We rent out inspection craft, with training, to teams that look after tunnels, high ceilings and plant rooms. They need a small ducted quadcopter that carries its own light, sends live video and holds its place where there is no satellite signal. It flies close to walls and people, in dark, dusty, dry air at 0 to 35 °C, and is carried through floor hatches.

Renters knock their craft about. A damaged rotor must be changed on site with hand tools and no soldering. A person must be able to cut the power by hand without reaching past a rotor.

It must take the packs we already own: four-cell lithium polymer, 14.8 V, 2,200 mAh, 35 x 33 mm and 108 to 112 mm long, 250 g, with an XT90 plug. It must also take an action camera with the common foot: two 3 mm fingers at 6.2 mm pitch on an M5 screw.

The maker is a small aircraft workshop with milling, turning, routing, sheet work, several kinds of printing and electronics assembly. It has suppliers for moulding, casting, extrusion, bending, springs, rubber and anodising. It does not cut fibre laminates.

| Target | Value |
|---|---|
| Volume | 60 a year |
| Plan size | at most 340 x 340 mm |
| Height, without action camera | at most 150 mm |
| Mass with pack, without action camera | at most 1.2 kg |
| Payload | 0.15 kg action camera |
| Hover on one pack, without action camera | 0.08 h, at 320 W |
| Light ahead | at least 2,000 lm |
| Forward obstacle stop | adjustable to 4 m |
| Level fall onto a hard floor | 0.3 m, no repair |
| A hand leaning on the frame | 50 N, no lasting bend |
| Cost of parts | at most 3,000 euro |

## Design

**How large a rotor fits the hatch**

Plan size and flight time pull against each other, so I settle the propeller first. The pack holds 14.8 V x 2.2 Ah = 32.6 Wh. Using 80% of it at 320 W gives 0.081 h, so there is nothing to spare.

A 4 inch propeller in a 105 mm throat, with a 128 mm inlet lip and rotors 174 mm apart, makes a craft 302 mm square. With 5 inch propellers and the same gaps it grows to about 353 mm and misses the hatch. With 3 inch ones it shrinks, but hover power rises as one over the diameter, to about 427 W, and the flight falls to 3.7 minutes. Four inches it is, with 1.7 mm between blade tip and duct.

Each rotor gives 6 N at full speed, 24 N in all. At 1.2 kg plus the camera the craft weighs 13.2 N, so full thrust is 1.8 times its weight, which leaves enough for control.

In hover at 910 g each motor takes at most 80 W at an expected 20,000 rpm. Even without losses that is 80 / 2,094 = 0.038 N m, against a rated 0.04. At 30,000 rpm the peak of 0.06 N m is 188 W at the shaft, for seconds, at about 19 A. A 2203.5 outrunner of 2,850 rpm per volt does this directly, with no reducer. The speed controller has 35 A a channel. The XT90 is good for 90 A, against 78 A at full throttle.

**Holding a motor over its duct**

The motor can stand on struts below the duct, in the fast air, or hang from an arm across the inlet. I hang it. The arm rises to a crown 14 mm above the rim, and the propeller pushes from below. Thrust presses the bell against the lower of two 3 x 7 x 3 mm bearings, so the shaft's clip carries none of it.

Duct and arm could be one print, but PA12 is some forty times less stiff than aluminium and the tip gap is only 1.7 mm. So the arm is metal: an open truss 8.3 mm deep with 1.8 mm chords, milled from several sides. Two M3 screws hold its feet, 67.8 mm from the rotor axis as measured along the arm.

In the 0.3 m fall I allow 400 N a foot, 1,600 N in all. A rotor unit's 5% share is 80 N at the crown, or 80 x 67.8 = 5.4 N m at the feet. I estimate 335 MPa at worst, in the truss's middle bay, and 390 MPa with a 50 N hand on the tip. That rules out 6061, which yields at about 275 MPa, and calls for 7075-T6 at 503 MPa. One arm serves all four corners.

The ducts are PA12, printed in powder. The craft needs 240 a year in three versions: plain rear ones, and left and right front ones with a window for a lamp. Mould tools for three versions would not pay back under the cost limit. The wall is 2.5 mm, and the lip thickens to 3.5 mm round its five holes. Only four holes are used; the fifth lets one rear duct fit either side.

**Two plates and what lies between them**

A single plate would be lighter, but it would take the arms' moment alone and leave the electronics in the open. I use two 2 mm plates, 25 mm apart on ten standoffs and four milled posts. The posts also carry the ducts' lips. Carbon laminate would save about 50 g, but we don't cut it, so the plates are routed from 7075-T6 and anodised black.

Speed controller, flight controller, power board and receiver go into the bay. The flight controller sits in silicone grommets to keep its gyro quiet.

The pack hangs under the lower plate, its centre 19.5 mm aft. Its 250 g x 19.5 mm, with the plugs in the tail, balances most of the nose's 55 g x 130 mm. Two straps go round the plate itself, so in a landing the pack's 416 N never reaches the printed cradle's screws. The cradle only places the pack and holds the battery's socket, and 8 mm of foam at its front stop takes up the 3.5 to 7.5 mm that packs of 112 to 108 mm leave.

Milled 6061 legs on 10 mm rubber feet leave 16 mm under the pack's guard and 14.8 mm under the straps. At 1.35 kg the fall brings 1.35 x 9.81 x 0.3 = 4.0 J. If the force builds up evenly to 1,600 N, the craft must sink 2 x 4.0 / 1,600 = 5 mm, so the straps stay off the floor. A foot gives only 4.8 mm before its screw head touches, and the frame must flex for the rest.

The battery plug points aft and down under the tail, between the rear ducts and below their outlets. Pulling it cuts all power, but is safe only with the rotors standing.

**Seeing, lighting and staying put**

Rotor vibration would blur the picture, so the nose floats on five silicone dampers and the computer's case on six. The case's walls and lid are milled from 6061 because they are also the computer's heat sink. A printed box would need a separate one.

A flow and range sensor looks down from a pod beside the plate, where neither plate blocks it. It tracks from 9 lux and no other lamp shines down, so a 120 lm LED with a 40° lens is glued under the pod next to it. It takes 0.3 A from the flight controller's 5 V. A time-of-flight sensor in the nose gives the forward stop.

Four 660 lm LEDs give 2,640 lm: two under the camera and one on each front duct. Each turns up to 2 W into heat. The duct lamps' holders reach through the wall into the rotor's draught. The nose lamps sit on a ribbed carrier that presses soft pads against a finned heat sink on each side. At full power they would pass their limit of 100 °C, so in flight the power board holds them to 80%. With the rotors standing there is no draught, so the lamps drop to a quarter.

The action camera goes on a milled 7075 mount ahead of the case. A bridge with two round bars crosses the middle. A bar has a 2.7 mm waist and spans 44 mm, so 50 N at its centre gives 50 x 44 / 4 / 1.93 = 285 MPa, which again needs 7075.

**Leads, assembly and a broken rotor**

Each motor's three leads run in a flat braid over the arm to a keyed MR30 plug on the lower plate. A rotor unit comes off with two M3 screws, one M2 screw and its plugs. Front units also have a lamp plug, reached from the belly, and rear ones an aerial plug, reached from the tail. The camera's flat cable needs slack at both dampened ends, and a printed guide holds it between them, off the power board's pins.

Assembly starts from the lower plate: legs, posts, speed controller with its leads soldered while it lies open, flight controller, cradle and power board. The main plate closes the bay. Case and nose go onto their dampers and are plugged before they are closed. The four rotor units, built on the bench, come next, followed by the bridge, propellers and pack.

**Check against the brief**

- Plan size: met, 302 x 302 mm over the ducts' lips, against 340 mm.
- Height: met, 125 mm over the camera prongs, against 150 mm.
- Mass: to be weighed. My budget was 910 g, but the pieces add up to about 1,020 g without cables. That is 12% over budget, though under 1.2 kg.
- Payload: the mount's 3.2 mm slots at 6.2 mm pitch and M5 thread take the 0.15 kg camera's foot; flight with it is to be tested. It cuts the time to about 3.3 minutes and raises the hover torque by 15%, from at most 0.043 to at most 0.049 N m at today's mass. Both bounds exceed the rated 0.04, so the true torque must be worked out and the motors' temperature measured. If they run too hot, the craft needs larger motors.
- Hover time: 0.081 h at 320 W, but missed at today's mass: 320 x (1,020 / 910)^1.5 = 380 W gives 0.069 h at best. Trimming the milled pieces won't recover 110 g and the cables' mass, when even carbon plates would save only about 50 g. The buyer must say whether less time will do, or the frame must be laid out anew for 910 g, cables and additions included.
- Light: 2,640 lm installed, to be tested for a whole flight. I expect the LEDs at 107 to 114 °C at full light, against a limit of 100 °C, and dimming may take them below 2,000 lm. So the power board holds them to 80% power: in 35 °C air that is 35 + 0.8 x (114 - 35) = 98 °C and about 2,110 lm. That leaves 2 °C and 110 lm, before any loss in the nose lamps' lenses, and the lamps dim further if the nose board reaches 60 °C. So the LEDs' temperature and the light ahead must be measured at this limit, and better cooling or more efficient LEDs found if either falls short. The 5 V converter's temperature must be measured too.
- Obstacle stop to 4 m: to be tested, with the lamps on.
- Live video: the computer sends it by a Wi-Fi stick; range and delay are to be tested.
- Air at 0 to 35 °C: to be tested, cold for the pack, hot for motors and computer.
- People close by: not shown to be safe. Fingers can reach the blades from above and below, so guards, and the thrust and mass they cost, have to be worked out.
- Holding its place in the dark: to be tested up to 4.6 m above the floor. I expect 1.6 cd per lumen from the pod lamp's lens, so 120 x 1.6 = 192 cd, and the sensor's 9 lux reach down √(192 / 9) = 4.6 m. Higher up in full dark it is not met. What height the renters need, and which lamp or sensor reaches it, has to be worked out.
- Fall from 0.3 m: to be tested. The main plate and the battery guard are the pieces I trust least, and the sprung case has only 1 mm to the camera mount.
- Hand load: to be tested. The arm's tip is the tightest place.
- Rotor change without soldering: met, with hand tools, by three screws and the unit's plugs.
- Power cut by hand: not met. The plug lies between the rear rotors, and a straight handle on it would meet the floor before it cleared the ducts. The supply needs a pull-out link of its own, with its grip behind the rear ducts and inside the 340 mm. Its seat at the tail, the way of the thick leads to it and its pull have to be worked out: the craft weighs only 10 N and must not simply follow the hand.
- Volume and cost: nothing needs a mould or a die at 60 a year. Cost is not worked out, and must be before release; printed ducts, one arm for four corners and bought motors and flight electronics serve it.

Two more weaknesses stay open. The open truss keeps the inlet clear, but an arm may take a set from a wall met at about 1 m/s: a bumper or a stouter arm is needed. The motors are open to the air, so dust can wear their bearings: they need shielded ones, with their life tested in dust. This craft stays out of the rain.

The model that follows has no pull-out link, no rotor guards or bumpers, no hold in full dark above 4.6 m and no lighter frame. Next:

1. Work out the pull-out link and the higher hold. Release waits for both.
2. Get the buyer's answer on the flight time, or lay out a lighter frame. Release waits for this too.
3. Settle the rotor guards, the wall strike, the bearings and the cost, also before release.

design.py (build123d, millimetres) builds the pieces and their assembly, and ends with product, the parts list, where each made piece names the folder of its shop programs. Its other words: bodies: what moves as one, the first standing still; joins: how the copies of a body hold; joints: a tree, each at 0 in the pose drawn; cables: drawn only; order: each copy with the way it comes from, and how far; show: about six seconds of the product at work; in_place: wound, tied or threaded where it sits; yearly: how many are made in a year; spec: the ratings, loads, sizes and flows of such a product; drives: what moves each axis; tools: tool points with their payload; balances: it walks, flies, swims or balances. Part 1 of 3:

FILE: design.py
"""Ducted inspection quadcopter. The nose points to -y and +x is the craft's left.
Heights are measured from the deck: the top of the main plate, level with the duct rims."""
import math
from functools import cache

from build123d import *

# Layout
DECK = 86  # above the floor
ROTOR = 87  # from the centre to each rotor axis, along x and y
PLATE_T = 2
BAY = 25  # between the two plates
LOWER = -PLATE_T - BAY  # top of the lower plate
BELLY = LOWER - PLATE_T

# Countersunk screws to DIN 965: thread: (pitch, head, clearance hole, head's rim, six-lobed socket)
SCREWS = {1.6: (0.35, 3.0, 1.8, 0.26, 1.45), 2: (0.4, 3.8, 2.2, 0.3, 1.75), 3: (0.5, 5.6, 3.2, 0.35, 2.8)}
CLINCH_HOLE = 4.2  # for an M3 press nut

# Duct
LIP_R, THROAT_R, DUCT_H, DUCT_WALL, DUCT_EDGE = 64, 52.5, 23, 2.5, 0.6
INLET_R, INLET_H, COVE_H = 59, 8, 10
RIM_R, RIM_HOLE = 62, 2.4  # circle of the five holes in the lip; the three under the arm
LINK_ANGLE, FOOT_ANGLE = 130, 170  # of those holes, from the arm's tip
POST_R = 68.8  # standoffs stand on this circle round each rotor
LIP_PAD, LIP_PAD_W, FLANGE_D = 3.5, 9, 5  # the lip's thickness round its holes, and the heads and nuts that bear there
LINK_W, LINK_NOSE, LINK_TOE, LINK_T, LINK_THREAD = 6, 9.3, 5.8, 4.5, 8  # the post under the lip

# Arm: x runs outward from the rotor axis
CROWN, CROWN_R, TRUSS = 14, 90, 8.3
TOP_CHORD, LOW_CHORD = 1.8, 1.8
FOOT_T, FOOT_FROM = 4, 56
NECK_T, NECK_FROM = 2.5, 58
TIP_R, TIP_T, TIP_BEVEL = 2.5, 3.8, 0.4
PAD, PAD_L, PAD_TOP = 4.6, 14.2, 6.9  # the motor's seat, its half length, and the floor under the screw heads
KEEL, KEEL_RUN, KEEL_BLEND = 49.3, 54.3, 4.5  # the lower chord rises to the rim between these, and blends into the foot
ARM_HALF = [(RIM_R, 1.3, 0), (12, 5.2, 3), (7.5, 6.9, 5), (-7.5, 6.9, 5), (-12, 5, 3), (-37, 7, 25), (-55, 13.6, 25), (-70.7, 17, 1.5), (-72.6, 8.6, 1.5), (-56, 5.4, 10), (-43, 1.7, 1.7)]
TIP_WINDOW = [(12, 3.6, 3.2), (38.5, 1.5, 1.3)]
LEAD_WINDOW = [(-11.5, 3.4, 3.2), (-34, 5.1, 2.5)]
FORK_WINDOW = [(-36, 5.2, 1.3), (-54.8, 11.5, 2.2), (-56.1, 6.9, 2.2), (-42, 2.7, 6), (-36, 2.5, 1.3)]
WEB_HALF = 2  # half the thickness of the web between the scallops
SCALLOP = [(-14, 9.5, 0), (-6.5, WEB_HALF, 5), (6.5, WEB_HALF, 5), (14, 9.5, 0)]
TRUSS_BAYS, BAY_R = [(12, 56), (-34.5, -12), (-50, -37)], 1.7
TROUGH, TROUGH_Z = (-44, -30, 4.9), 5.4  # the sleeve's way over the fork: from, to, half width; its floor
WEB_HOLE, WEB_HOLE_D = (6.8, 10.9), 1.6  # across the web between the scallops
WEB_SPOT_D = 2.4  # a spot face at each of its mouths, level with the web's flat
RELIEF_D, RELIEF_H = 6.4, 0.9  # over the shaft's end

# Motor, an outrunner of size 2203.5 with 12 teeth and 14 magnets, and its propeller
MOTOR_PCD, BASE_R, BASE_T = 12, 8.3, 2.4
BELL_R, BELL_H, MAGNET_R, YOKE_R = 13.3, 5.5, 11.25, 12.4
BELL_GROOVE, BELL_GROOVE_D = (-4.4, -5), 0.3  # round the magnet ring
STATOR_R, STACK_TOP, STACK_H, TUBE_R = 11, -0.9, 3.5, 4.5
BEARINGS = (-0.6, -5.6)  # undersides of the two 3 x 7 x 3 bearings
PROP_SEAT, HUB_R, HUB_H, STUD_L = -9.5, 6, 6.5, 14
BLADE = [(4, -3.2, 3.2, 4.2, 1.8), (12, -6.3, 6.8, 6, 1.5), (20, -7, 8, 6.3, 1.3), (30, -6.3, 8.2, 5.6, 1.1), (40, -4.7, 8, 3.9, 0.9), (46, -3.2, 7.8, 2.9, 0.7), (49, -1.2, 7.8, 2.2, 0.6), (50.2, 2.5, 7.7, 1.2, 0.5)]  # radius, leading edge, trailing edge, fall, thickness
SLEEVE_WAY = [(-29, 7.2), (-43, 10.6), (-57, 12.2), (-69.5, 9.9), (-76.6, 4.4), (-79, -1.9)]
SLEEVE_W, SLEEVE_T, SLEEVE_WALL, BOOT, BOOT_FROM = 9.2, 4.6, 0.6, (6.2, 3.2), (-18, 4.6)
LEAD_D, LEAD_PITCH = 1.4, 1.5
MR30, MR30_PINS, MR30_SOCKET, MR30_PLUG, MR30_CUPS = (11.6, 5.4), 3.5, 9, 8.5, 2.5  # Amass MR30: section, pitch, and lengths when mated
SEAT_Z, SEAT_DEPTH, SEAT_WALL, SEAT_SCREW = -19.5, 7, 1.3, 9.5  # the holder of a motor's socket

# Dampers
DAMPER_D, DAMPER_H, DAMPER_NECK, DAMPER_BORE, DAMPER_CAP = 9.3, 6.8, 5.6, 2.6, 1.7
DAMPER_X, DAMPER_STEP = 14.4, 8.3  # the outer two of a group, and how far the middle one stands off their line
CASE_DAMPER_Y, NOSE_DAMPER_Y = 66.5, 103.3
TAB_T, RING_R, LATTICE_W, LATTICE_GAP = 1.5, 4.2, 4.2, 1.6
TAB_HALF, TAB_HOLE, TAB_HOLE_D = 4, (15.9, 60.8), 2.4

# Plates: a quarter of each outline and window, as (x, y, corner radius)
PLATE_END = [(18, 107, 6), (22.6, 104.5, 2.5), (22.6, 68.6, 64)]
MAIN_SIDE = [(35.7, 47.6, 3), (30, 42.3, 10), (25, 39.3, 2), (25, 9.3, 1.5), (29, 9.3, 1.5), (46.9, 36, 3.7), (53.2, 31.7, 3.7), (35.5, 5.4, 4)]
LOWER_SIDE = [(33.8, 50.8, 5), (52, 44.5, 3), (52.5, 30.5, 5), (35.5, 5.4, 4)]
END_WINDOW = [(1, 105.2, 1.3), (10.5, 105.2, 1.3), (10.5, 101.6, 1.3), (3.5, 97.8, 2), (1, 99, 1.3)]
TAIL_WINDOW = [(4.8, 77.5, 1.5), (4.8, 96, 1.5), (11, 99.4, 2), (15, 97.5, 1.5), (14.6, 89.6, 2), (18.6, 88, 1.5), (19.6, 72, 1.5), (10.5, 71.6, 2)]
SIDE_WINDOW = [(20, 66, 1.3), (20, 57.5, 1.3), (25.3, 57.5, 1.3)]
CASE_WINDOW = [(3, 22, 3), (3, 52, 3), (14, 46, 3), (14, 22, 3)]
MIDDLE_WINDOW = (28, 36, 3)  # leaves rails wide enough to carry the bridge
SPINE_SLOT, BRACE_SLOT, RAIL_SLOT = (80, 90.5, 3.2), (18, 3.2), ((26, 44.4), (26.2, 53), 2.6)
LOWER_WINDOWS = [(0, -97, 16, 13), (0, -59, 21, 54), (0, -58, 37, 32), (0, 0, 18, 46), (13, 38.5, 14, 10), (-13, 38.5, 14, 10), (0, 56, 14, 12), (0, 77.5, 23, 19)]  # x, y, width, length

# Legs, in the plane across the craft: x from the first screw, z from the belly
LEG_AT, LEG_SCREWS, LEG_THREAD, LEG_T = (39, 39), 8, 7.5, 8
FOOT, FOOT_H, FOOT_HOLE, FOOT_SINK, FOOT_SEAT, FOOT_WASHER = (15, 12.5), 10, 3.3, 6.8, 2.8, (8.4, 1)  # a screw-on rubber foot
TOE_X, TOE_W, TOE_Z = 14, 9, -(DECK + BELLY - FOOT_H)
LEG = [(-3, 0, 0), (11, 0, 0), (11, -13, 20), (TOE_X + TOE_W / 2, -35, 20), (TOE_X + TOE_W / 2, TOE_Z, 0), (TOE_X - TOE_W / 2, TOE_Z, 0), (TOE_X - TOE_W / 2, -37, 12), (-3, -15, 16)]
LEG_WINDOW = [(-1, -9.1, 2.1), (9, -9.1, 2.1), (9, -13.5, 8), (16.8, -37.5, 1.7), (12, -37.5, 1.7), (-1, -14.5, 8)]

# Case
CASE_W, CASE_APEX, CASE_END, SLANT = 20.25, 67.7, 66.25, 30  # half width, and where the slanted ends would meet
CASE_FLOOR, CASE_BASE, CASE_SEAM, CASE_TOP, CASE_WALL = 1.8, 3, 16, 19, 1.5
CASE_SCREW, CASE_BOSS = (10, 59.4), 2.6
CASE_RIB, CASE_RIB_H = 1.8, 2  # inside, along the foot of each long wall; the boards pass between the two
LID_CHAMFER, LID_POCKET, LID_SEAT_D, LID_SEAT_H = 0.8, 1.2, 4.2, 1.2
GROOVE_D, GROOVE_H = 2.381, 0.8  # a 3/32 inch ball
RING_GROOVES = [(11.2, 57), (15.2, 61.5)]  # half width, apex
CHEVRON_W, CHEVRON_FIRST, CHEVRON_PITCH, CHEVRONS = 7.3, 17.8, 4.35, 9
FIELD_W, FIELD_APEX, FIELD_H = 7.5, 14, 0.5
PORTS, PORT_L, PORT_H, PORT_Z, PORT_LAP, PORT_FILM = (-19, 29.5), 19, 9, 10, 0.8, 0.5  # they pass a USB Micro-B plug's overmould, 10.6 x 8.5
CASE_SPACER, CASE_THREAD = 4, 5.5
COMPUTER_Y, COMPUTER, COMPUTER_HOLES, CHIP, CHIP_H = -21.5, (30, 65, 1.6), (23, 58), 12, 1.4
SENSOR_Y, SENSOR, SENSOR_HOLES = 36, (32, 36, 1.2), (26, 30)
CASE_LEAD_HOLE, TRIM_WALL, TRIM_LAP = (0, 14.3, 31, 7), 0.5, 1  # x, y, length, width; the edge trim that lines it
COMPUTER_SOCKETS, SOCKET_ROW, SOCKET_H = {"sensor": (-11.3, 6), "serial": (-5.2, 5), "stick": (2.2, 8.2), "supply": (10.5, 7.6)}, (14, 18.3), 4.2  # x and width; they open aft
CHIP_PAD_T, CHIP_GAP = 1.5, 1.1  # the lid squeezes the processor's pad into this gap

# Bridge
BRIDGE_SCREW, BRIDGE_FOOT, BRIDGE_TOE, TOE_R = (31.3, 6), 9.3, 35.3, 1.5
BRIDGE_IN, BRIDGE_WEB, BRIDGE_BEND = 22, 2.3, 2.5
BAR_Y, BAR_Z, BAR_BOSS, STRUT_W, STRUT_FROM = (17.4, 29.7), 35.4, 2, 3, 5.7
BAR_D, BAR_WAIST, BAR_END, BAR_CONE, BAR_THREAD = 3.5, 2.7, 5.6, 0.8, 4.5

# Camera mount, with the prongs of a GoPro-type mount: 3 thick, 3.2 apart, M5
MOUNT_Y, PRONG_Z, PRONG_R, PRONG_T, PRONG_GAP, PRONG_ROOT = -73, 33.2, 5.75, 3, 3.2, 22.5
NUT_BOSS_D, NUT_BOSS_L, NUT_BOSS_BLEND, NUT_BOSS_BEVEL, PRONG_HOLE = 9, 3.6, 1.2, 0.7, 5.3
MOUNT_DECK, MOUNT_T, MOUNT_LEG, MOUNT_BEND, BRACKET_T = 15.3, 2.3, -10, 1.7, 3
MOUNT_HALF = [(10, PRONG_R, 6), (21.7, -0.5, 1.5), (21.7, -23.4, 3.2), (15.2, -23.4, 3.2), (15.2, -PRONG_R, 3.3)]

# Nose: y from the back of the shells
NOSE_Y, NOSE_W, NOSE_L, NOSE_TOP, NOSE_BOTTOM, NOSE_WALL = -112, 20.5, 37.5, 7.5, -38, 1.6
CHIN = (-19, -16)  # the slant leaves the front at this z and meets the bottom at this y
LENS_Z, LENS_D = -17, 18.5
NOSE_EDGE, VENT_BEVEL = 0.9, 0.9
SEAM, SHELL_PLAY = 0.5, 0.45  # between the printed shells, and round what looks out of them
NOSE_SCREW_Y, NOSE_SCREW_Z, LUG = -3, (-5.5, -28.5), (4, 6, 5)
VENT = [(-29, -8, 1), (-13, -8, 1), (-9, -12, 1), (-9, -31, 1), (-12, -31, 1), (-29, -15, 1)]
SINK_SCREWS = [(-27, -4.6), (-11.5, -4.6), (-12.5, -33.9)]
SINK = [(-30.5, -2, 2), (-7, -2, 2), (-7, -36.2, 2), (-15, -36.2, 2), (-15, -30.5, 2), (-30.5, -16, 2)]
SINK_T, FIN_ANGLE, FIN_PITCH, FIN_GAP, FINS, VENT_PLAY = 2.1, 50, 2.2, 1.2, 10, 0.3
CAMERA, CAMERA_BACK, CAMERA_L = 19, -12, 14  # a 19 mm micro camera with M2 side screws
CARRIER_TOP, CARRIER_T, CARRIER_W, CARRIER_FRONT = -26.7, 2, 11.6, -28
CARRIER_SCREW, CARRIER_BACK, CHEEK_L, CHEEK_H, LAMP_BAR_T = (7, -24.7), (4, 2.5), 8, 3.5, 4.5
RIB_GAPS, RIB_PITCH, RIB_GAP = 7, 3.9, 2.381  # cooling ribs under the carrier, open ahead, below and behind
FLANK_END, HEAT_PAD, HEAT_PAD_AT = -7, (8, 8, 1), (-11.1, -31)  # the carrier's flanks squeeze these pads onto the heat sinks
LAMP_BAR, LAMP_BAR_SCREW, NOSE_LED, NOSE_EAR, LAMP_LENS = (32, 8.3), 6, 12, (9.8, 12), (8, 8, 3.6)
LENS_R, LENS_WALL = 1, 1  # of the lamp lenses
GROMMET_Z, GROMMET_HOLE, GROMMET = -11.5, 16, (12, 21, 2)  # its bore, and its flanges' diameter and thickness

# Duct lamps: y from the duct's wall
LAMP_Z, LAMP_H, LAMP_YAW, LAMP_FACE = -15.5, 9, 12, (1, -3.6)
LAMP_BOARD, LAMP_SCREW, LAMP_THREAD, BOARD_T = (-10, 10), 6.2, 9, 1.2
LAMP_EAR, LAMP_EAR_T, LAMP_EAR_H, LAMP_EAR_X = 15, 2.3, 6.4, (13.5, 17.5)  # degrees round the duct to the screw; thickness; height; root and end
LAMP_EYE_X, LAMP_EYE = -10.7, (2.8, 6.4, 1.3)
LINER_Y, LINER_L, LINER_WALL = -4, 3, 0.4  # silicone between the eye and the leads
LAMP_BOSS, LAMP_WINDOW = 17, (19.8, 9.6)  # the holder reaches through the wall into the rotor's draught
LAMP_LOOP, LAMP_FINS, LAMP_FIN_PITCH, LAMP_FIN_GAP, LAMP_FIN_H = 4.4, 6, 2.8, 1.6, 1.2
LAMP_SLEEVE, LAMP_SLEEVE_ARC = (5, 2, 0.4), (186, 240)  # height, thickness and wall; degrees round the left duct

# Side pod
POD_X, POD_W, POD_L, POD_R, POD_EAR, POD_EAR_R = -51.7, 22.5, 31, 9.5, 17.7, 2.3
POD_BOTTOM, POD_SEAM, POD_LID_T, POD_WALL = 3, 11.5, 1.52, 1.2
POD_NOTCH, POD_NOTCH_X, POD_EYE = 12.4, -2.2, 11
POD_LEG_T, POD_FOOT_T, POD_THREAD = 2.5, 5, 5.5
POD_FIXINGS, POD_FIXING_SINK = [(-32, 0), (-26.4, 0)], 0.4  # its own screws, sunk under the bridge's foot
POD_LAMP_Y, POD_LAMP = 10.6, (10, 7.2, 7.5, 4)  # under the pod, behind its eye: diameter, height, and its tab's reach and width

# Between and under the plates
STACK, STACK_SPACERS, PCB_T = 30.5, (3, 5), 1.6  # the 30.5 mm flight stack pattern
STACK_GROMMET, STACK_SQUEEZE = (6, 4, 3, 2.3), 0.3  # outside, neck, lower and upper flange; what the nut takes off it
ESC, SWITCH, FLIGHT, FLIGHT_SOCKET_X = (40, 46), (5, 6, 1), 36, 8
MOTOR_PADS, PAD_Y, BATTERY_PAD_X = (9, 12.5, 16), 21, 3.6
POWER_Y, POWER, POWER_HOLES, POWER_SPACER = -58, (36, 48), (30, 42), 15  # it hangs with its sockets over the belly's window
GUIDE, GUIDE_GAP, GUIDE_BAR, GUIDE_POST, GUIDE_HOLE = (16, 54, 1.2), 2.4, 6, 5, 2.4  # the flat cable's guide stands over the power board's pin ends
GUIDE_LOOP, GUIDE_LOOP_W, GUIDE_EYE = 24.5, 3, (12.5, 1)  # its two loops: from the middle, width, and the opening for the 11.5 mm cable
FUSE_AT, FUSE, FUSE_LEG = (3.9, 15.6), (3.4, 9), (0.7, 2.8)  # an axial fuse in heat-shrink: its end by the plus pad; diameter and length, and its leg's
FEED_X, FEED_Y, FEED_SLEEVE = 7.6, (-3, -10, -25), (4.2, 2.6, 0.5)  # the sleeve of the power board's feed: where it starts, rises and ends; its section
FEED_PLUG, FEED_PITCH = (7.6, 3.3), 2.5  # JST XH, side entry: its mouth from its pins and from the board
CAPACITOR_D, CAPACITOR_L, CAPACITOR_LEGS = 10, 16, 13
RECEIVER_Y, RECEIVER, COAX_SOCKET = 99.5, (19, 13, 4), (6.5, -1.1, 2, 1.25)  # its U.FL sockets: x, y, diameter, height
AERIAL_Z, AERIAL_ARC = -16.5, (100, 136.5)  # a film dipole under each rear duct's lip, a quarter wave from metal; degrees round the left duct
AERIAL, AERIAL_FEED = (9, 0.3), (3, 1.6, 4)  # its section, and its solder joint
COAX_D, COAX_SLEEVE, COAX_SLEEVE_ARC = 1.13, (3, 2.2, 0.4), (139, 162)
STICK_AT, STICK, STICK_PANEL = (35.5, 16.5, -16), (35, 8, 17), (10.5, 11, 10, 0.3)  # the panel's middle, length, height and depth
STICK_SOCKET, STICK_TAILS = (14, 5.8, 13.2), (1.2, 3)  # a bare USB type A receptacle; its tails from the rear, and their length
HOLDER_X, HOLDER_WALL, GLUE_LINE = (24, 32), 1.2, 0.15
INSERT_L, INSERT_HOLE = {"duct": 2.5, "holder": 3, "cradle": 4}, {2: 3, 3: 4}  # brass, melted in

# Battery
BATTERY_Y, BATTERY, BATTERY_PAD = 19.5, (35, 110, 33), (30, 20, 1.5)
POCKET_L, END_PAD = 115.5, (24, 12, 8)  # between the stops; the foam on the front one takes up packs of 108 to 112
STRAP_Y, STRAP_W, STRAP_T, STRAP_PLAY = (0, 58), 20, 1.2, 0.6
STRAP_SLOT, STRAP_BEND = (23, 3), 1  # the straps go round the lower plate, through slots whose edges are rounded
CRADLE_T, CRADLE_SINK, CRADLE_SCREWS, CRADLE_EAR = 4.5, 1.4, [(13, -28), (13, 28), (16, 73.5)], 4.5
CRADLE_WINDOWS = [(0, -17, 24, 12), (0, 17, 24, 12), (0, 40, 24, 12)]  # x, y, width, length
STOP_T, STOP_Z, STOP_LEAD, SOCKET_END = 3, -42, 1.5, 89.5  # the front stop's thickness; the rear one's lower edge, lead-in and end
STOP_GUSSET = 1.5  # in the rear stop's root, where the socket's pocket ends; it stays above the pack
GUARD_W, GUARD_T = 39, 2
XT90_AT, XT90_SLANT, XT90, XT90_FLANGE, XT90_SCREW, XT90_PINS = (87, -38), 45, (21, 10.6), (38, 12, 3), 15.5, 5.5  # Amass XT90, for a panel
XT90_SOCKET, XT90_PLUG, XT90_CUPS = 17, 14, 5

# Where the cables meet the boards, in each board's own plane
POWER_PLUGS = {"battery": (-FEED_X, 20), "computer": (-14.1, 13), "flight": (12, 13), "right lamp": (13.5, -12), "left lamp": (-13.5, -12), "nose": (0, -19.5)}
SENSOR_PLUG, PLUG_PITCH, PLUG_H, SMALL_PLUG_H = (-5, -11), 2, 6, 4.2  # JST PH and GH
LAMP_PAD, NOSE_WIRES = (-8.3, 2.8), (12.9, 10.8)

UP = (Align.CENTER, Align.CENTER, Align.MIN)
DOWN = (Align.CENTER, Align.CENTER, Align.MAX)
CORNERS = [(1, 1), (-1, 1), (-1, -1), (1, -1)]  # rear left, rear right, front right, front left


def polar(radius, angle):
    return radius * math.cos(math.radians(angle)), radius * math.sin(math.radians(angle))


def fourfold(x, y):
    return [(sx * x, sy * y) for sx, sy in CORNERS]


def round_rotor(radius, angle):
    """A place near the rear left rotor, at an angle from its arm's tip."""
    return tuple(ROTOR + v for v in polar(radius, 45 + angle))


ARM_POSTS = [*fourfold(*round_rotor(POST_R, FOOT_ANGLE)), *fourfold(*round_rotor(POST_R, -FOOT_ANGLE))]
LINK_POSTS = fourfold(*round_rotor(POST_R, LINK_ANGLE))
LINK_TOES = fourfold(*round_rotor(POST_R + LINK_TOE, LINK_ANGLE))
TAIL_POSTS = [(DAMPER_X, NOSE_DAMPER_Y), (-DAMPER_X, NOSE_DAMPER_Y)]
BRIDGE_HOLES = fourfold(*BRIDGE_SCREW)
PRESS_NUTS, POD_POSTS = BRIDGE_HOLES[::3], BRIDGE_HOLES[1:3]  # what the bridge's left and right screws go into
CASE_DAMPERS = [*fourfold(DAMPER_X, CASE_DAMPER_Y), (0, CASE_DAMPER_Y + DAMPER_STEP), (0, -CASE_DAMPER_Y - DAMPER_STEP)]
LOW_DAMPERS = [(DAMPER_X, -NOSE_DAMPER_Y), (-DAMPER_X, -NOSE_DAMPER_Y)]
NOSE_DAMPERS = [*LOW_DAMPERS, (0, DAMPER_STEP - NOSE_DAMPER_Y)]
MOTOR_HOLES = [polar(MOTOR_PCD / 2, 45 + 90 * k) for k in range(4)]
FOOT_HOLES = [polar(POST_R, s * FOOT_ANGLE) for s in (1, -1)]
RIM_HOLES = [polar(RIM_R, s * FOOT_ANGLE) for s in (1, -1)]
LEG_HOLES = [*fourfold(*LEG_AT), *fourfold(LEG_AT[0] + LEG_SCREWS, LEG_AT[1])]
STACK_HOLES = fourfold(STACK / 2, STACK / 2)
POWER_POSTS = [(x, POWER_Y + y) for x, y in fourfold(POWER_HOLES[0] / 2, POWER_HOLES[1] / 2)]
COMPUTER_POSTS = [(x, COMPUTER_Y + y) for x, y in fourfold(COMPUTER_HOLES[0] / 2, COMPUTER_HOLES[1] / 2)]
SENSOR_POSTS = [(x, SENSOR_Y + y) for x, y in fourfold(SENSOR_HOLES[0] / 2, SENSOR_HOLES[1] / 2)]
HOLDER_HOLES = [(x, STICK_AT[1]) for x in HOLDER_X]
SEAT_R = ROTOR * math.sqrt(2) + SLEEVE_WAY[-1][0]
SEAT_HOLES = [point for s in (1, -1) for point in fourfold((SEAT_R + s * SEAT_SCREW) / math.sqrt(2), (SEAT_R - s * SEAT_SCREW) / math.sqrt(2))]
CRADLE_HOLES = [(s * x, y) for x, y in CRADLE_SCREWS for s in (1, -1)]
STRAP_SLOTS = [(s * (BATTERY[0] + STRAP_SLOT[1]) / 2, y) for y in STRAP_Y for s in (1, -1)]
MOUNT_HOLES = [(x, y - MOUNT_Y) for x, y in LINK_POSTS[2:]]
POD_HOLES, POD_THREADS = ([(x - POD_X, y) for x, y in points] for points in (POD_POSTS, POD_FIXINGS))
POD_SCREWS = [(0, POD_EAR), (0, -POD_EAR)]
WALL_R = THROAT_R + DUCT_WALL
NOSE_IN = NOSE_W - NOSE_WALL
CHEEK_IN = CAMERA / 2 + 0.05
CAMERA_Y = CAMERA_BACK - CAMERA_L / 2
LAMP_BAR_Z = CARRIER_TOP - LAMP_BAR[1] / 2
RIBS_W, RIBS_FRONT = ((RIB_GAPS + 1) * RIB_PITCH - RIB_GAP) / 2, CARRIER_FRONT + LAMP_BAR_T + RIB_GAP / 2
BOARD_Z = CASE_BASE + CASE_SPACER
CHIP_TOP = BOARD_Z + COMPUTER[2] + CHIP_H
ESC_Z = LOWER + STACK_SPACERS[0]
ESC_TOP = ESC_Z + PCB_T + 0.5  # its solder pads
GROMMETS_Z = ESC_Z + PCB_T + STACK_SPACERS[1]
FLIGHT_Z = GROMMETS_Z + STACK_GROMMET[2]
MATING_Z = SEAT_Z + MR30_SOCKET
POWER_Z = LOWER + POWER_SPACER
GUIDE_TOP = POWER_Z + PCB_T + GUIDE_GAP + GUIDE[2]
FUSE_Z = ESC_Z + PCB_T + FUSE[0] / 2
FEED_Z = (ESC_Z + PCB_T + SWITCH[2] + FEED_SLEEVE[1] / 2, POWER_Z - FEED_PLUG[1])
CRADLE_Z = BELLY - CRADLE_T
BATTERY_Z = CRADLE_Z - BATTERY_PAD[2]
GUARD_Z = BATTERY_Z - BATTERY[2] - GUARD_T
REAR_STOP = BATTERY_Y + BATTERY[1] / 2
FRONT_STOP = REAR_STOP - POCKET_L
PRONG_PITCH = PRONG_T + PRONG_GAP
PRONG_HALF = PRONG_PITCH + PRONG_T / 2


def outline(corners):
    """A face through corners (x, y, radius), each rounded by its radius."""
    points = [Vector(x, y) for x, y, _ in corners]
    ends, edges = [], []
    for k, point in enumerate(points):
        back, ahead = (points[k - 1] - point).normalized(), (points[(k + 1) % len(points)] - point).normalized()
        radius, half = corners[k][2], math.radians(back.get_angle(ahead)) / 2
        run = radius / math.tan(half)
        ends.append((point + back * run, point + ahead * run))
        if radius:
            edges.append(Edge.make_three_point_arc(ends[k][0], point + (back + ahead).normalized() * (radius / math.sin(half) - radius), ends[k][1]))
    edges += [Edge.make_line(ends[k - 1][1], ends[k][0]) for k in range(len(points))]
    face = Face(Wire(edges))
    return face if face.normal_at().Z > 0 else -face


def flipped(corners, sx, sy):
    return [(sx * x, sy * y, r) for x, y, r in corners]


def about_x(half):
    return [*half, *flipped(half, 1, -1)[::-1]]


def about_y(half):
    return [*half, *flipped(half, -1, 1)[::-1]]


def in_each_quarter(corners):
    return [outline(flipped(corners, sx, sy)) for sx, sy in CORNERS]


def bar(start, end, width, mode=Mode.ADD):
    """Adds a round-ended bar between two points to the sketch."""
    way = Vector(end) - Vector(start)
    with Locations((Vector(start) + Vector(end)) / 2):
        SlotCenterToCenter(way.length, width, rotation=math.degrees(math.atan2(way.Y, way.X)), mode=mode)


@cache
def sunk_hole(thread, depth, deeper=0):
    """What a countersunk screw needs: its clearance hole from z = 0 down, and room over its head."""
    _, head, hole, *_ = SCREWS[thread]
    mouth = head / 2 + deeper
    section = outline([(0, 1, 0), (mouth, 1, 0), (mouth, 0, 0), (hole / 2, hole / 2 - mouth, 0), (hole / 2, -depth, 0), (0, -depth, 0)])
    return Solid.revolve(Plane.XZ * section, 360, Axis.Z)


def facing(point, way):
    """The place at a point whose z axis points that way."""
    return Plane(point, z_dir=way).location


def on_top(points, z):
    return [Pos(x, y, z) for x, y in points]


def from_below(points, z):
    return [Pos(x, y, z) * Rot(180, 0, 0) for x, y in points]


def holes(places, d, depth, mode=Mode.SUBTRACT):
    with Locations(*places):
        Cylinder(d / 2, depth, align=DOWN, mode=mode)


def sunk_holes(places, thread, depth, deeper=0):
    with Locations(*places):
        add(sunk_hole(thread, depth, deeper), mode=Mode.SUBTRACT)


def block(x, y, z, mode=Mode.ADD):
    """A box between two values on each axis."""
    with Locations((sum(x) / 2, sum(y) / 2, sum(z) / 2)):
        Box(abs(x[1] - x[0]), abs(y[1] - y[0]), abs(z[1] - z[0]), mode=mode)


def turned(section, mode=Mode.ADD):
    """Revolves corners (radius, z, corner radius) about z."""
    revolve(Plane.XZ * outline(section), Axis.Z, mode=mode)


def windows(places, radius):
    """Takes rounded windows (x, y, width, length) out of the sketch."""
    for x, y, wide, long in places:
        with Locations((x, y)):
            RectangleRounded(wide, long, radius, mode=Mode.SUBTRACT)


def lamp_screw_places(angle, radius):
    return [facing((*polar(radius, angle + s * LAMP_EAR), LAMP_Z), (*polar(1, angle + s * LAMP_EAR), 0)) for s in (1, -1)]


# Rotor unit

def make_duct(lamp_angle=None):
    plain, sunk = [(RIM_R, 0), *RIM_HOLES], [polar(RIM_R, s * LINK_ANGLE) for s in (1, -1)]
    with BuildPart() as duct:
        with BuildSketch(Plane.XZ) as section:
            with BuildLine():
                Polyline((THROAT_R, -INLET_H), (THROAT_R, -DUCT_H), (WALL_R, -DUCT_H), (WALL_R, -COVE_H))
                Bezier((WALL_R, -COVE_H), (WALL_R, -PLATE_T), (INLET_R, -PLATE_T), weights=[1, 0.7, 1])
                Polyline((INLET_R, -PLATE_T), (LIP_R, -PLATE_T), (LIP_R, 0), (INLET_R, 0))
                Bezier((INLET_R, 0), (THROAT_R, 0), (THROAT_R, -INLET_H), weights=[1, 0.7, 1])
            make_face()
            fillet([*section.vertices().group_by(Axis.X)[-1], *section.vertices().group_by(Axis.Y)[0]], DUCT_EDGE)
        revolve(axis=Axis.Z)
        with BuildSketch(Plane.XY.offset(-LIP_PAD)):
            for point in (*plain, *sunk):
                bar(Vector(point) * 0.8, Vector(point) * 1.1, LIP_PAD_W)
            Circle(LIP_R - 0.05, mode=Mode.INTERSECT)
            Circle(WALL_R + 1, mode=Mode.SUBTRACT)
        extrude(amount=LIP_PAD - PLATE_T / 2)
        holes(on_top(plain, 0), RIM_HOLE, LIP_PAD)
        sunk_holes(on_top(sunk, 0), 2, LIP_PAD)
        if lamp_angle:
            holes(lamp_screw_places(lamp_angle, WALL_R), INSERT_HOLE[2], 2 * DUCT_WALL)
            with BuildSketch(Plane((*polar(WALL_R, lamp_angle), LAMP_Z), x_dir=(*polar(1, lamp_angle + 90), 0), z_dir=(*polar(-1, lamp_angle), 0))):
                RectangleRounded(*LAMP_WINDOW, 0.3)
            extrude(amount=2 * DUCT_WALL, mode=Mode.SUBTRACT)
    return duct.part


def make_rear_duct():
    return make_duct()


def make_front_left_duct():
    return make_duct(-45)


def make_front_right_duct():
    return make_duct(45)


def swoop(side, down=0):
    """The arm's top line on the tip's (1) or the fork's (-1) side, lowered by down: a crown, a reverse arc and a flat."""
    run, low = (NECK_FROM, NECK_T) if side > 0 else (FOOT_FROM, FOOT_T)
    share = 2 * CROWN_R * (CROWN - low) / (run ** 2 + (CROWN - low) ** 2)
    top, turn, flat = Vector(0, CROWN - down), Vector(side * run * share, CROWN - (CROWN - low) * share - down), Vector(side * run, low - down)
    crown = Edge.make_tangent_arc(top, (side, 0), turn)
    return [crown, Edge.make_tangent_arc(turn, crown % 1, flat), Edge.make_line(flat, flat + Vector(side * 20, 0))]


def band(upper, lower):
    """The strip between the top line lowered by two amounts."""
    lines = [swoop(side, down) for side in (1, -1) for down in (upper, lower)]
    ends = [Edge.make_line(a[-1] @ 1, b[-1] @ 1) for a, b in (lines[:2], lines[2:])]
    face = Face(Wire([*ends, *(edge for line in lines for edge in line)]))
    return face if face.normal_at().Z > 0 else -face


def keel(inset):
    """What lies clear of the duct's inlet, less an inset."""
    return outline(about_y([(80, CROWN + 1, 0), (80, inset, 0), (KEEL_RUN - inset / 2, inset, 0 if inset else KEEL_BLEND), (KEEL - 3 - inset * 1.4, -TRUSS, 0)]))


def truss_bay(start, end):
    with BuildSketch() as bay:
        add(band(TOP_CHORD, TRUSS - LOW_CHORD))
        add(keel(LOW_CHORD), mode=Mode.INTERSECT)
        with Locations(((start + end) / 2, 0)):
            Rectangle(end - start, 4 * CROWN, mode=Mode.INTERSECT)
        offset(amount=-BAY_R)
        offset(amount=BAY_R)
    return bay.sketch


def make_arm():
    with BuildSketch() as side:
        add(band(0, TRUSS))
        with Locations((0, PAD + 1)):
            Rectangle(2 * PAD_L, 2)
        add(keel(0), mode=Mode.INTERSECT)
        add([truss_bay(*bay) for bay in TRUSS_BAYS], mode=Mode.SUBTRACT)
    with BuildPart() as arm:
        with BuildSketch(Plane.XY.offset(-TRUSS)):
            add(outline(about_x(ARM_HALF)))
            add([outline(about_x(TIP_WINDOW)), outline(about_x(LEAD_WINDOW)), outline(FORK_WINDOW), outline(flipped(FORK_WINDOW, 1, -1))], mode=Mode.SUBTRACT)
        extrude(amount=CROWN + 2 * TRUSS)
        extrude(Plane.XZ * side.sketch, amount=20, both=True, mode=Mode.INTERSECT)
        with Locations((RIM_R, 0, 0)):
            Cylinder(TIP_R, TIP_T - TIP_BEVEL, align=UP)
        with Locations((RIM_R, 0, TIP_T)):
            Cone(TIP_R, TIP_R - TIP_BEVEL, TIP_BEVEL, align=DOWN)
        with BuildSketch(Plane.XY.offset(PAD_TOP)):
            add([outline(SCALLOP), outline(flipped(SCALLOP, 1, -1))])
        extrude(amount=CROWN, mode=Mode.SUBTRACT)
        block(TROUGH[:2], (-TROUGH[2], TROUGH[2]), (TROUGH_Z, CROWN), Mode.SUBTRACT)
        sunk_holes(on_top(FOOT_HOLES, FOOT_T), 3, FOOT_T)
        sunk_holes(on_top(RIM_HOLES, FOOT_T), 2, FOOT_T)
        sunk_holes(on_top(MOTOR_HOLES, PAD_TOP), 2, PAD_TOP - PAD)
        holes([Pos(RIM_R, 0, TIP_T)], 2, TIP_T)
        holes([facing((WEB_HOLE[0], BASE_R, WEB_HOLE[1]), (0, 1, 0))], WEB_HOLE_D, 2 * BASE_R)
        holes([facing((WEB_HOLE[0], s * BASE_R, WEB_HOLE[1]), (0, s, 0)) for s in (1, -1)], WEB_SPOT_D, BASE_R - WEB_HALF)
        holes(from_below([(0, 0)], PAD), RELIEF_D, RELIEF_H)
    return arm.part


def link_holes():
    """Places of the M3 threads at the post's ends, and of the M2 threads in its nose and its toe."""
    return [Pos(0, 0, 0), *from_below([(0, 0)], -BAY)], [Pos(RIM_R - POST_R, 0, PLATE_T - LIP_PAD), *from_below([(LINK_TOE, 0)], -BAY)]


def make_duct_link():
    """A post between the plates. Its nose carries the duct's lip, and a screw in its toe keeps it from turning."""
    half, seat, toe = LINK_W / 2, PLATE_T - LIP_PAD, LINK_TOE + 2.2
    ends, sides = link_holes()
    with BuildPart() as link:
        with BuildSketch(Plane.XZ):
            add(outline([(half, 0, 0), (-half, 0, 0), (-half, seat, 1.3), (-LINK_NOSE, seat, 0), (-LINK_NOSE, seat - LINK_T, 0), (-half, seat - LINK_T, 2.5),
                         (-half, -BAY, 0), (toe, -BAY, 0), (toe, LINK_T - BAY, 0), (half, LINK_T - BAY, 1.3)]))
        extrude(amount=half, both=True)
        holes(ends, 3, LINK_THREAD)
        holes(sides, 2, LINK_T)
    return link.part


def make_motor_base():
    with BuildPart() as base:
        with BuildSketch(Plane.XY.offset(PAD)):
            Circle(BASE_R)
            with Locations(*[polar(BASE_R + 1.8, angle) for angle in (0, 90, 270)]):
                Circle(3.4, mode=Mode.SUBTRACT)
        extrude(amount=-BASE_T)
        holes([Pos(0, 0, PAD)], 2 * TUBE_R, PAD - BEARINGS[1], Mode.ADD)
        turned([(0, PAD, 0), (3.5, PAD, 0), (3.5, BEARINGS[0], 0), (2.9, BEARINGS[0], 0), (2.9, BEARINGS[1] + 3, 0), (3.5, BEARINGS[1] + 3, 0), (3.5, BEARINGS[1], 0), (0, BEARINGS[1], 0)], Mode.SUBTRACT)
        holes(on_top(MOTOR_HOLES, PAD), 2, BASE_T)
    return base.part


@cache
def make_motor_stator():
    with BuildPart() as stator:
        with BuildSketch(Plane.XY.offset(STACK_TOP)):
            Circle(STATOR_R)
            Circle(STATOR_R - 0.8, mode=Mode.SUBTRACT)
            with PolarLocations(STATOR_R, 12, 15):
                Rectangle(3, 1.1, mode=Mode.SUBTRACT)
            with PolarLocations(STATOR_R - 3.2, 12):
                Rectangle(5.6, 1.5)
            Circle(TUBE_R + 1.3)
            Circle(TUBE_R, mode=Mode.SUBTRACT)
        extrude(amount=-STACK_H)
    return stator.part


def make_motor_windings():
    with BuildPart() as coil:
        extrude(Pos(0, 0, STACK_TOP + 1.6) * outline(about_x([(TUBE_R + 1.5, 1.45, 0), (STATOR_R - 1.1, 2.3, 0)])), amount=-STACK_H - 3.2)
        fillet(coil.edges().filter_by(lambda e: abs((e % 0).X) > 0.5), 1.1)
    with BuildPart() as windings:
        with PolarLocations(0, 12):
            add(coil.part)
        turned([(TUBE_R + 0.6, STACK_TOP + 0.2, 0), (TUBE_R + 2.2, STACK_TOP + 0.2, 0), (TUBE_R + 2.2, STACK_TOP + 1.2, 0), (TUBE_R + 0.6, STACK_TOP + 1.2, 0)])
        add(make_motor_stator(), mode=Mode.SUBTRACT)
    return windings.part


def make_motor_magnet_ring():
    with BuildPart() as ring:
        with BuildSketch(Plane.XY.offset(-0.3)):
            Circle(YOKE_R + 0.3)
            Circle(MAGNET_R, mode=Mode.SUBTRACT)
            with PolarLocations(MAGNET_R, 14):
                Rectangle(4, 0.8, mode=Mode.SUBTRACT)
        extrude(amount=-STACK_H - 1.2)
        turned([(YOKE_R, 0, 0), (BELL_R, 0, 0.2), (BELL_R, -BELL_H, 0), (YOKE_R, -BELL_H, 0)])
        turned([(BELL_R, BELL_GROOVE[0], 0), (BELL_R - BELL_GROOVE_D, sum(BELL_GROOVE) / 2, 0), (BELL_R, BELL_GROOVE[1], 0)], Mode.SUBTRACT)
    return ring.part


def make_motor_bell():
    with BuildPart() as bell:
        turned([(1.5, BEARINGS[1], 0), (2.1, BEARINGS[1], 0), (2.1, -6.6, 0), (YOKE_R - 0.6, -6.6, 0), (YOKE_R - 0.6, -BELL_H, 0), (BELL_R, -BELL_H, 0), (BELL_R, -6.4, 0), (MAGNET_R, -7.8, 0), (HUB_R, -8.2, 0), (HUB_R - 0.8, PROP_SEAT, 0), (1.5, PROP_SEAT, 0)])
        with BuildSketch():
            with PolarLocations(8.6, 6):
                RectangleRounded(4.2, 5.6, 1.5)
        extrude(amount=PROP_SEAT, mode=Mode.SUBTRACT)
    return bell.part


def make_motor_shaft():
    clip, tip = BEARINGS[0] + 3.05, PROP_SEAT - STUD_L
    with BuildPart() as shaft:
        turned([(0, PAD - 0.5, 0), (1.5, PAD - 0.5, 0), (1.5, clip + 0.6, 0), (1.15, clip + 0.6, 0), (1.15, clip, 0), (1.5, clip, 0), (1.5, PROP_SEAT, 0), (2.5, PROP_SEAT, 0), (2.5, tip + 0.5, 0), (2, tip, 0), (0, tip, 0)])
    return shaft.part


def make_motor_clip():
    with BuildPart() as clip:
        with BuildSketch(Plane.XY.offset(BEARINGS[0] + 3.05)):
            Circle(2.7)
            Circle(1.15, mode=Mode.SUBTRACT)
            Rectangle(3, 1.9, align=(Align.MIN, Align.CENTER), mode=Mode.SUBTRACT)
        extrude(amount=0.6)
    return clip.part


def make_tube(outside, bore, length):
    with BuildPart() as tube:
        with BuildSketch():
            Circle(outside / 2)
            Circle(bore / 2, mode=Mode.SUBTRACT)
        extrude(amount=length)
    return tube.part


def make_propeller(sense):
    """Three blades that blow downward, turning anticlockwise (1) or clockwise (-1) as seen from above."""
    middle, sections = PROP_SEAT - HUB_H / 2, []
    for radius, lead, trail, fall, thick in BLADE:
        nose, tail = Vector(sense * lead, radius, middle + fall / 2), Vector(sense * trail, radius, middle - fall / 2)
        arcs = [Edge.make_three_point_arc(nose, (nose + tail) / 2 + Vector(0, 0, rise * thick), tail) for rise in (1.15, 0.15)]
        sections.append(Face(Wire(arcs)))
    with BuildPart() as blade:
        loft(sections)
    with BuildPart() as propeller:
        holes([Pos(0, 0, PROP_SEAT)], 2 * HUB_R, HUB_H, Mode.ADD)
        with PolarLocations(0, 3):
            add(blade.part)
        holes([Pos(0, 0, PROP_SEAT)], 5.05, HUB_H)
    return propeller.part


def sleeve_way():
    points = [Vector(x, 0, z) for x, z in SLEEVE_WAY]
    return Edge.make_spline(points, tangents=[(points[0] - Vector(BOOT_FROM[0], 0, BOOT_FROM[1])).normalized(), Vector(0, 0, -1)])


def make_sleeve():
    """The braid, and the heat-shrunk end that holds it on the leads."""
    way = sleeve_way()
    neck, start = (Plane(point, x_dir=(0, 1, 0), z_dir=way % 0) for point in ((BOOT_FROM[0], 0, BOOT_FROM[1]), way @ 0))
    with BuildPart() as boot:
        for less, mode in ((0, Mode.ADD), (2 * SLEEVE_WALL, Mode.SUBTRACT)):
            for end, (wide, thick) in ((neck, BOOT), (start, (SLEEVE_W, SLEEVE_T))):
                with BuildSketch(end):
                    SlotOverall(wide - less, thick - less)
            loft(mode=mode)
    with BuildPart() as sleeve:
        with BuildSketch(start):
            SlotOverall(SLEEVE_W, SLEEVE_T)
            SlotOverall(SLEEVE_W - 2 * SLEEVE_WALL, SLEEVE_T - 2 * SLEEVE_WALL, mode=Mode.SUBTRACT)
        sweep(path=way)
        add(boot.part)
    return sleeve.part


def plug_section(size, less=0):
    x, y, key = size[0] / 2 - less, size[1] / 2 - less, size[1] / 4
    return outline(about_x([(-x, y, key), (x - key, y, 0), (x, y - key, 0)]))  # the cut corners key the plug


def make_motor_socket():
    """It opens upward at z = 0."""
    with BuildPart() as socket:
        extrude(plug_section(MR30), amount=-MR30_SOCKET)
        extrude(plug_section(MR30, 0.7), amount=-5, mode=Mode.SUBTRACT)
        holes(on_top([(k * MR30_PINS, 0) for k in (-1, 0, 1)], -MR30_SOCKET), 2, MR30_CUPS, Mode.ADD)
    return socket.part


def make_motor_plug():
    with BuildPart() as plug:
        extrude(plug_section(MR30), amount=MR30_PLUG)
        extrude(plug_section(MR30, 0.69), amount=-4.8)
    return plug.part


def make_socket_holder():
    """The socket stands on ledges, and its leads leave by the slot toward +y."""
    (x, y), seat, slot = (size / 2 + GLUE_LINE for size in MR30), SEAT_Z - LOWER, MR30_PINS + 1.3
    with BuildPart() as holder:
        with BuildSketch():
            RectangleRounded(2 * (x + SEAT_WALL), 2 * (y + SEAT_WALL), SEAT_WALL)
        extrude(amount=seat + SEAT_DEPTH)
        with BuildSketch():
            bar((-SEAT_SCREW, 0), (SEAT_SCREW, 0), 6)
        extrude(amount=INSERT_L["holder"] + 1.5)
        block((-x, x), (-y, y), (seat, BAY), Mode.SUBTRACT)
        chamfer(holder.faces().sort_by(Axis.Z)[-1].inner_wires()[0].edges(), 0.4)
        block((-slot, slot), (-1.5, 2 * y), (0, BAY), Mode.SUBTRACT)
        holes(from_below([(SEAT_SCREW, 0), (-SEAT_SCREW, 0)], 0), INSERT_HOLE[2], INSERT_L["holder"] + 1.5)
    return holder.part


# Frame

def plate_outline(side):
    return outline(about_y(about_x([*PLATE_END, *side])))


def brace_slots():
    inner, outer = Vector(BRIDGE_SCREW), Vector(round_rotor(POST_R, -FOOT_ANGLE))
    ends = [(inner + outer) / 2 + (outer - inner).normalized() * (s * (BRACE_SLOT[0] - BRACE_SLOT[1]) / 2) for s in (1, -1)]
    for sx, sy in CORNERS:
        bar(*[(sx * p.X, sy * p.Y) for p in ends], BRACE_SLOT[1], Mode.SUBTRACT)


def make_main_plate():
    with BuildPart() as plate:
        with BuildSketch():
            add(plate_outline(MAIN_SIDE))
            for window in (END_WINDOW, TAIL_WINDOW, SIDE_WINDOW, CASE_WINDOW):
                add(in_each_quarter(window), mode=Mode.SUBTRACT)
            RectangleRounded(*MIDDLE_WINDOW, mode=Mode.SUBTRACT)
            for start, end in zip(fourfold(*RAIL_SLOT[0]), fourfold(*RAIL_SLOT[1])):
                bar(start, end, RAIL_SLOT[2], Mode.SUBTRACT)
            brace_slots()
            bar((0, SPINE_SLOT[0] + 1), (0, NOSE_DAMPER_Y - DAMPER_STEP), SPINE_SLOT[2], Mode.SUBTRACT)
            bar((0, -SPINE_SLOT[0] - 1), (0, 1.5 - SPINE_SLOT[1]), SPINE_SLOT[2], Mode.SUBTRACT)
        extrude(amount=-PLATE_T)
        holes(on_top([*CASE_DAMPERS, *NOSE_DAMPERS], 0), DAMPER_NECK, PLATE_T)
        holes(on_top([*ARM_POSTS, *LINK_POSTS[2:], *POD_POSTS], 0), SCREWS[3][2], PLATE_T)
        holes(on_top(PRESS_NUTS, 0), CLINCH_HOLE, PLATE_T)
        sunk_holes(on_top(POD_FIXINGS, 0), 2, PLATE_T, POD_FIXING_SINK)
        sunk_holes(on_top([*LINK_POSTS[:2], *TAIL_POSTS], 0), 3, PLATE_T)
    return plate.part

def make_lower_plate():
    with BuildPart() as plate:
        with BuildSketch():
            add(plate_outline(LOWER_SIDE))
            brace_slots()
            windows(LOWER_WINDOWS, 4)
        extrude(amount=-PLATE_T)
        with BuildSketch():
            with Locations(*STRAP_SLOTS):
                SlotOverall(*STRAP_SLOT, rotation=90)
        extrude(amount=-PLATE_T, mode=Mode.SUBTRACT)
        fillet(plate.edges(Select.LAST).group_by(Axis.Z)[-1], STRAP_BEND)
        holes(on_top(LOW_DAMPERS, 0), DAMPER_NECK, PLATE_T)
        holes(on_top(CRADLE_HOLES, 0), CLINCH_HOLE, PLATE_T)
        sunk_holes(on_top(LEG_HOLES, 0), 3, PLATE_T)
        sunk_holes(from_below([*ARM_POSTS, *LINK_POSTS, *TAIL_POSTS, *STACK_HOLES], -PLATE_T), 3, PLATE_T)
        sunk_holes(from_below([*LINK_TOES, *POWER_POSTS, *HOLDER_HOLES, *SEAT_HOLES], -PLATE_T), 2, PLATE_T)
    return plate.part


def leg_holes():
    return [*on_top([(0, 0), (LEG_SCREWS, 0)], 0), *from_below([(TOE_X, 0)], TOE_Z)]


def make_leg():
    with BuildPart() as leg:
        with BuildSketch(Plane.XZ):
            add(outline(LEG))
            add(outline(LEG_WINDOW), mode=Mode.SUBTRACT)
        extrude(amount=LEG_T / 2, both=True)
        holes(leg_holes(), 3, LEG_THREAD)
    return leg.part


def make_foot_washer():
    with BuildPart() as washer:
        with BuildSketch(Plane.XY.offset(-FOOT_SEAT)):
            Circle(FOOT_WASHER[0] / 2)
            Circle(FOOT_HOLE / 2, mode=Mode.SUBTRACT)
        extrude(amount=FOOT_WASHER[1])
    return washer.part


def make_foot():
    with BuildPart() as foot:
        turned([(FOOT_HOLE / 2, 0, 0), (FOOT[0] / 2, 0, 0), (FOOT[1] / 2, -FOOT_H, 1.1), (FOOT_SINK / 2, -FOOT_H, 0), (FOOT_SINK / 2, -FOOT_SEAT, 0), (FOOT_HOLE / 2, -FOOT_SEAT, 0)])
        add(make_foot_washer(), mode=Mode.SUBTRACT)  # moulded in
    return foot.part


def make_damper():
    r, neck, tab = DAMPER_D / 2, DAMPER_NECK / 2, DAMPER_H + TAB_T
    with BuildPart() as damper:
        turned([(DAMPER_BORE / 2, tab + DAMPER_CAP, 0.3), (r, tab + DAMPER_CAP, 0.6), (r, tab, 0.3), (neck, tab, 0), (neck, DAMPER_H, 0), (r, DAMPER_H, 0.8), (r + 0.2, DAMPER_H / 2, 20), (r, 0, 0.8),
                (neck, 0, 0), (neck, -PLATE_T, 0), (r, -PLATE_T, 0.3), (r, -PLATE_T - DAMPER_CAP, 0.6), (DAMPER_BORE / 2, -PLATE_T - DAMPER_CAP, 0.3)])
    return damper.part


def lattice_slots(y, step):
    """The centre lines of the slots between three damper rings."""
    ends = [(Vector(s * DAMPER_X, y), Vector(0, y + step)) for s in (1, -1)]
    return [[a + (b - a).normalized() * (RING_R + 1) for a, b in (pair, pair[::-1])] for pair in ends]


def damper_lattice(y, step):
    """Three damper rings and the slotted bars between them, added to the sketch."""
    for s, slot in zip((1, -1), lattice_slots(y, step)):
        bar((s * DAMPER_X, y), (0, y + step), LATTICE_W)
        bar(*slot, LATTICE_GAP, Mode.SUBTRACT)
    with Locations((DAMPER_X, y), (-DAMPER_X, y), (0, y + step)):
        Circle(RING_R)


# Case

def hexagon(half, apex, radius=0):
    side = about_x([(half, apex - half * math.tan(math.radians(SLANT)), radius)])
    return [(0, apex, radius), *side, (0, -apex, radius), *flipped(side, -1, -1)]


def case_outline(inset=0, radius=1):
    half, apex, end = CASE_W - inset, CASE_APEX - inset / math.cos(math.radians(SLANT)), CASE_END - inset
    slope = math.tan(math.radians(SLANT))
    return outline(about_y(about_x([((apex - end) / slope, end, radius), (half, apex - half * slope, radius)])))


def case_room(rib=0):
    with BuildSketch() as room:
        add(case_outline(CASE_WALL, 2))
        if rib:
            Rectangle(2 * (CASE_W - CASE_WALL - rib), 2 * CASE_END, mode=Mode.INTERSECT)
        with Locations(*fourfold(*CASE_SCREW)):
            Circle(CASE_BOSS, mode=Mode.SUBTRACT)
        offset(amount=-1.7)
        offset(amount=1.7)
    return room.sketch


def make_case_frame():
    with BuildPart() as frame:
        with BuildSketch(Plane.XY.offset(DAMPER_H)) as tabs:
            for s in (1, -1):
                damper_lattice(s * CASE_DAMPER_Y, s * DAMPER_STEP)
            with Locations(*fourfold(DAMPER_X, CASE_DAMPER_Y - 6)):
                Rectangle(2 * TAB_HALF, 12)
            add(case_outline())
            fillet([v for v in tabs.vertices() if abs(abs(v.X) - DAMPER_X + TAB_HALF) < 0.01 and abs(v.Y) < CASE_DAMPER_Y - 3], 1.3)
            with Locations(*fourfold(*TAB_HOLE)):
                Circle(TAB_HOLE_D / 2, mode=Mode.SUBTRACT)
        extrude(amount=TAB_T)
        extrude(Pos(0, 0, CASE_BASE) * case_outline(), amount=CASE_SEAM - CASE_BASE)
        extrude(Pos(0, 0, CASE_BASE + CASE_RIB_H) * case_room(), amount=CASE_SEAM, dir=(0, 0, 1), mode=Mode.SUBTRACT)
        extrude(Pos(0, 0, CASE_BASE) * case_room(CASE_RIB), amount=CASE_RIB_H, dir=(0, 0, 1), mode=Mode.SUBTRACT)
        holes(on_top(CASE_DAMPERS, CASE_SEAM), DAMPER_NECK, CASE_SEAM)
        holes([*on_top(fourfold(*CASE_SCREW), CASE_SEAM), *from_below(fourfold(*CASE_SCREW), CASE_BASE)], 2, CASE_THREAD)
        with BuildSketch(Plane.YZ.offset(CASE_W)):
            with Locations(*[(y, PORT_Z) for y in PORTS]):
                RectangleRounded(PORT_L, PORT_H, 1.7)
        extrude(amount=-2 * CASE_WALL, mode=Mode.SUBTRACT)
    return frame.part


def lid_grooves():
    """The centre lines of the lid's cooling grooves: two rings and two rows of chevrons."""
    fall = CHEVRON_W * math.tan(math.radians(SLANT))
    rings = [[p[:2] for p in hexagon(*ring)] for ring in RING_GROOVES]
    apexes = [CHEVRON_FIRST + k * CHEVRON_PITCH for k in range(CHEVRONS)]
    return [[*ring, ring[0]] for ring in rings], [[(-CHEVRON_W, s * (y - fall)), (0, s * y), (CHEVRON_W, s * (y - fall))] for s in (1, -1) for y in apexes]


def groove(line):
    """What a ball cutter takes along a line: the lower half of a rod with round ends and corners."""
    with BuildPart() as cut:
        with BuildSketch():
            for start, end in zip(line, line[1:]):
                bar(start, end, GROOVE_D + 0.002)
        extrude(amount=-GROOVE_D / 2)
        fillet(cut.edges().group_by(Axis.Z)[0], GROOVE_D / 2 - 0.02)
    return Pos(0, 0, CASE_TOP - GROOVE_H + GROOVE_D / 2) * cut.part


def make_case_lid():
    rings, chevrons = lid_grooves()
    with BuildPart() as lid:
        extrude(Pos(0, 0, CASE_SEAM) * case_outline(), amount=CASE_TOP - CASE_SEAM)
        chamfer(lid.edges().group_by(Axis.Z)[-1], LID_CHAMFER)
        extrude(Pos(0, 0, CASE_SEAM) * case_room(), amount=LID_POCKET, dir=(0, 0, 1), mode=Mode.SUBTRACT)
        with BuildSketch(Plane.XY.offset(CASE_SEAM + LID_POCKET)):  # takes the processor's heat
            with Locations((0, COMPUTER_Y)):
                RectangleRounded(CHIP, CHIP, 1)
        extrude(amount=CHIP_TOP + CHIP_GAP - CASE_SEAM - LID_POCKET)
        add([groove(line) for line in (*rings, *chevrons)], mode=Mode.SUBTRACT)
        extrude(Pos(0, 0, CASE_TOP) * outline(hexagon(FIELD_W, FIELD_APEX, 1.3)), amount=-FIELD_H, mode=Mode.SUBTRACT)
        holes(on_top(fourfold(*CASE_SCREW), CASE_TOP), LID_SEAT_D, LID_SEAT_H)
        holes(on_top(fourfold(*CASE_SCREW), CASE_TOP), SCREWS[2][2], CASE_TOP - CASE_SEAM)
    return lid.part


def make_case_floor():
    x, y, long, wide = CASE_LEAD_HOLE
    with BuildPart() as floor:
        with BuildSketch(Plane.XY.offset(CASE_FLOOR)):
            add(case_outline())
            with Locations((x, y)):
                SlotOverall(long, wide, mode=Mode.SUBTRACT)
        extrude(amount=CASE_BASE - CASE_FLOOR)
        sunk_holes(from_below([*fourfold(*CASE_SCREW), *COMPUTER_POSTS, *SENSOR_POSTS], CASE_FLOOR), 2, CASE_BASE)
    return floor.part


def make_slot_trim():
    """A U-section of silicone, as it lies round the edge of the floor's slot."""
    _, _, long, wide = CASE_LEAD_HOLE
    with BuildPart() as trim:
        with BuildSketch(Plane.XY.offset(CASE_FLOOR - TRIM_WALL)):
            SlotOverall(long + 2 * TRIM_LAP, wide + 2 * TRIM_LAP)
            SlotOverall(long - 2 * TRIM_WALL, wide - 2 * TRIM_WALL, mode=Mode.SUBTRACT)
        extrude(amount=CASE_BASE - CASE_FLOOR + 2 * TRIM_WALL)
        fillet([edge for face in trim.faces().filter_by(Axis.Z) for edge in face.inner_wires()[0].edges()], TRIM_WALL)
        with BuildSketch(Plane.XY.offset(CASE_FLOOR)):
            Rectangle(2 * long, 2 * wide)
            SlotOverall(long, wide, mode=Mode.SUBTRACT)
        extrude(amount=CASE_BASE - CASE_FLOOR, mode=Mode.SUBTRACT)
    return trim.part


def make_port_cover():
    """Self-adhesive film, peeled off to plug in a service lead."""
    with BuildPart() as cover:
        with BuildSketch(Plane.YZ):
            RectangleRounded(PORT_L + 2 * PORT_LAP, PORT_H + 2 * PORT_LAP, 0.5)
        extrude(amount=PORT_FILM)
    return cover.part


def make_board(wide, long, thick, pattern, hole):
    with BuildPart() as board:
        with BuildSketch():
            RectangleRounded(wide, long, 2)
            with GridLocations(*pattern, 2, 2):
                Circle(hole / 2, mode=Mode.SUBTRACT)
        extrude(amount=thick)
    return board.part


def make_sensor_board():
    return make_board(*SENSOR, SENSOR_HOLES, SCREWS[2][2])


def make_power_board():
    return make_board(*POWER, PCB_T, POWER_HOLES, SCREWS[2][2])
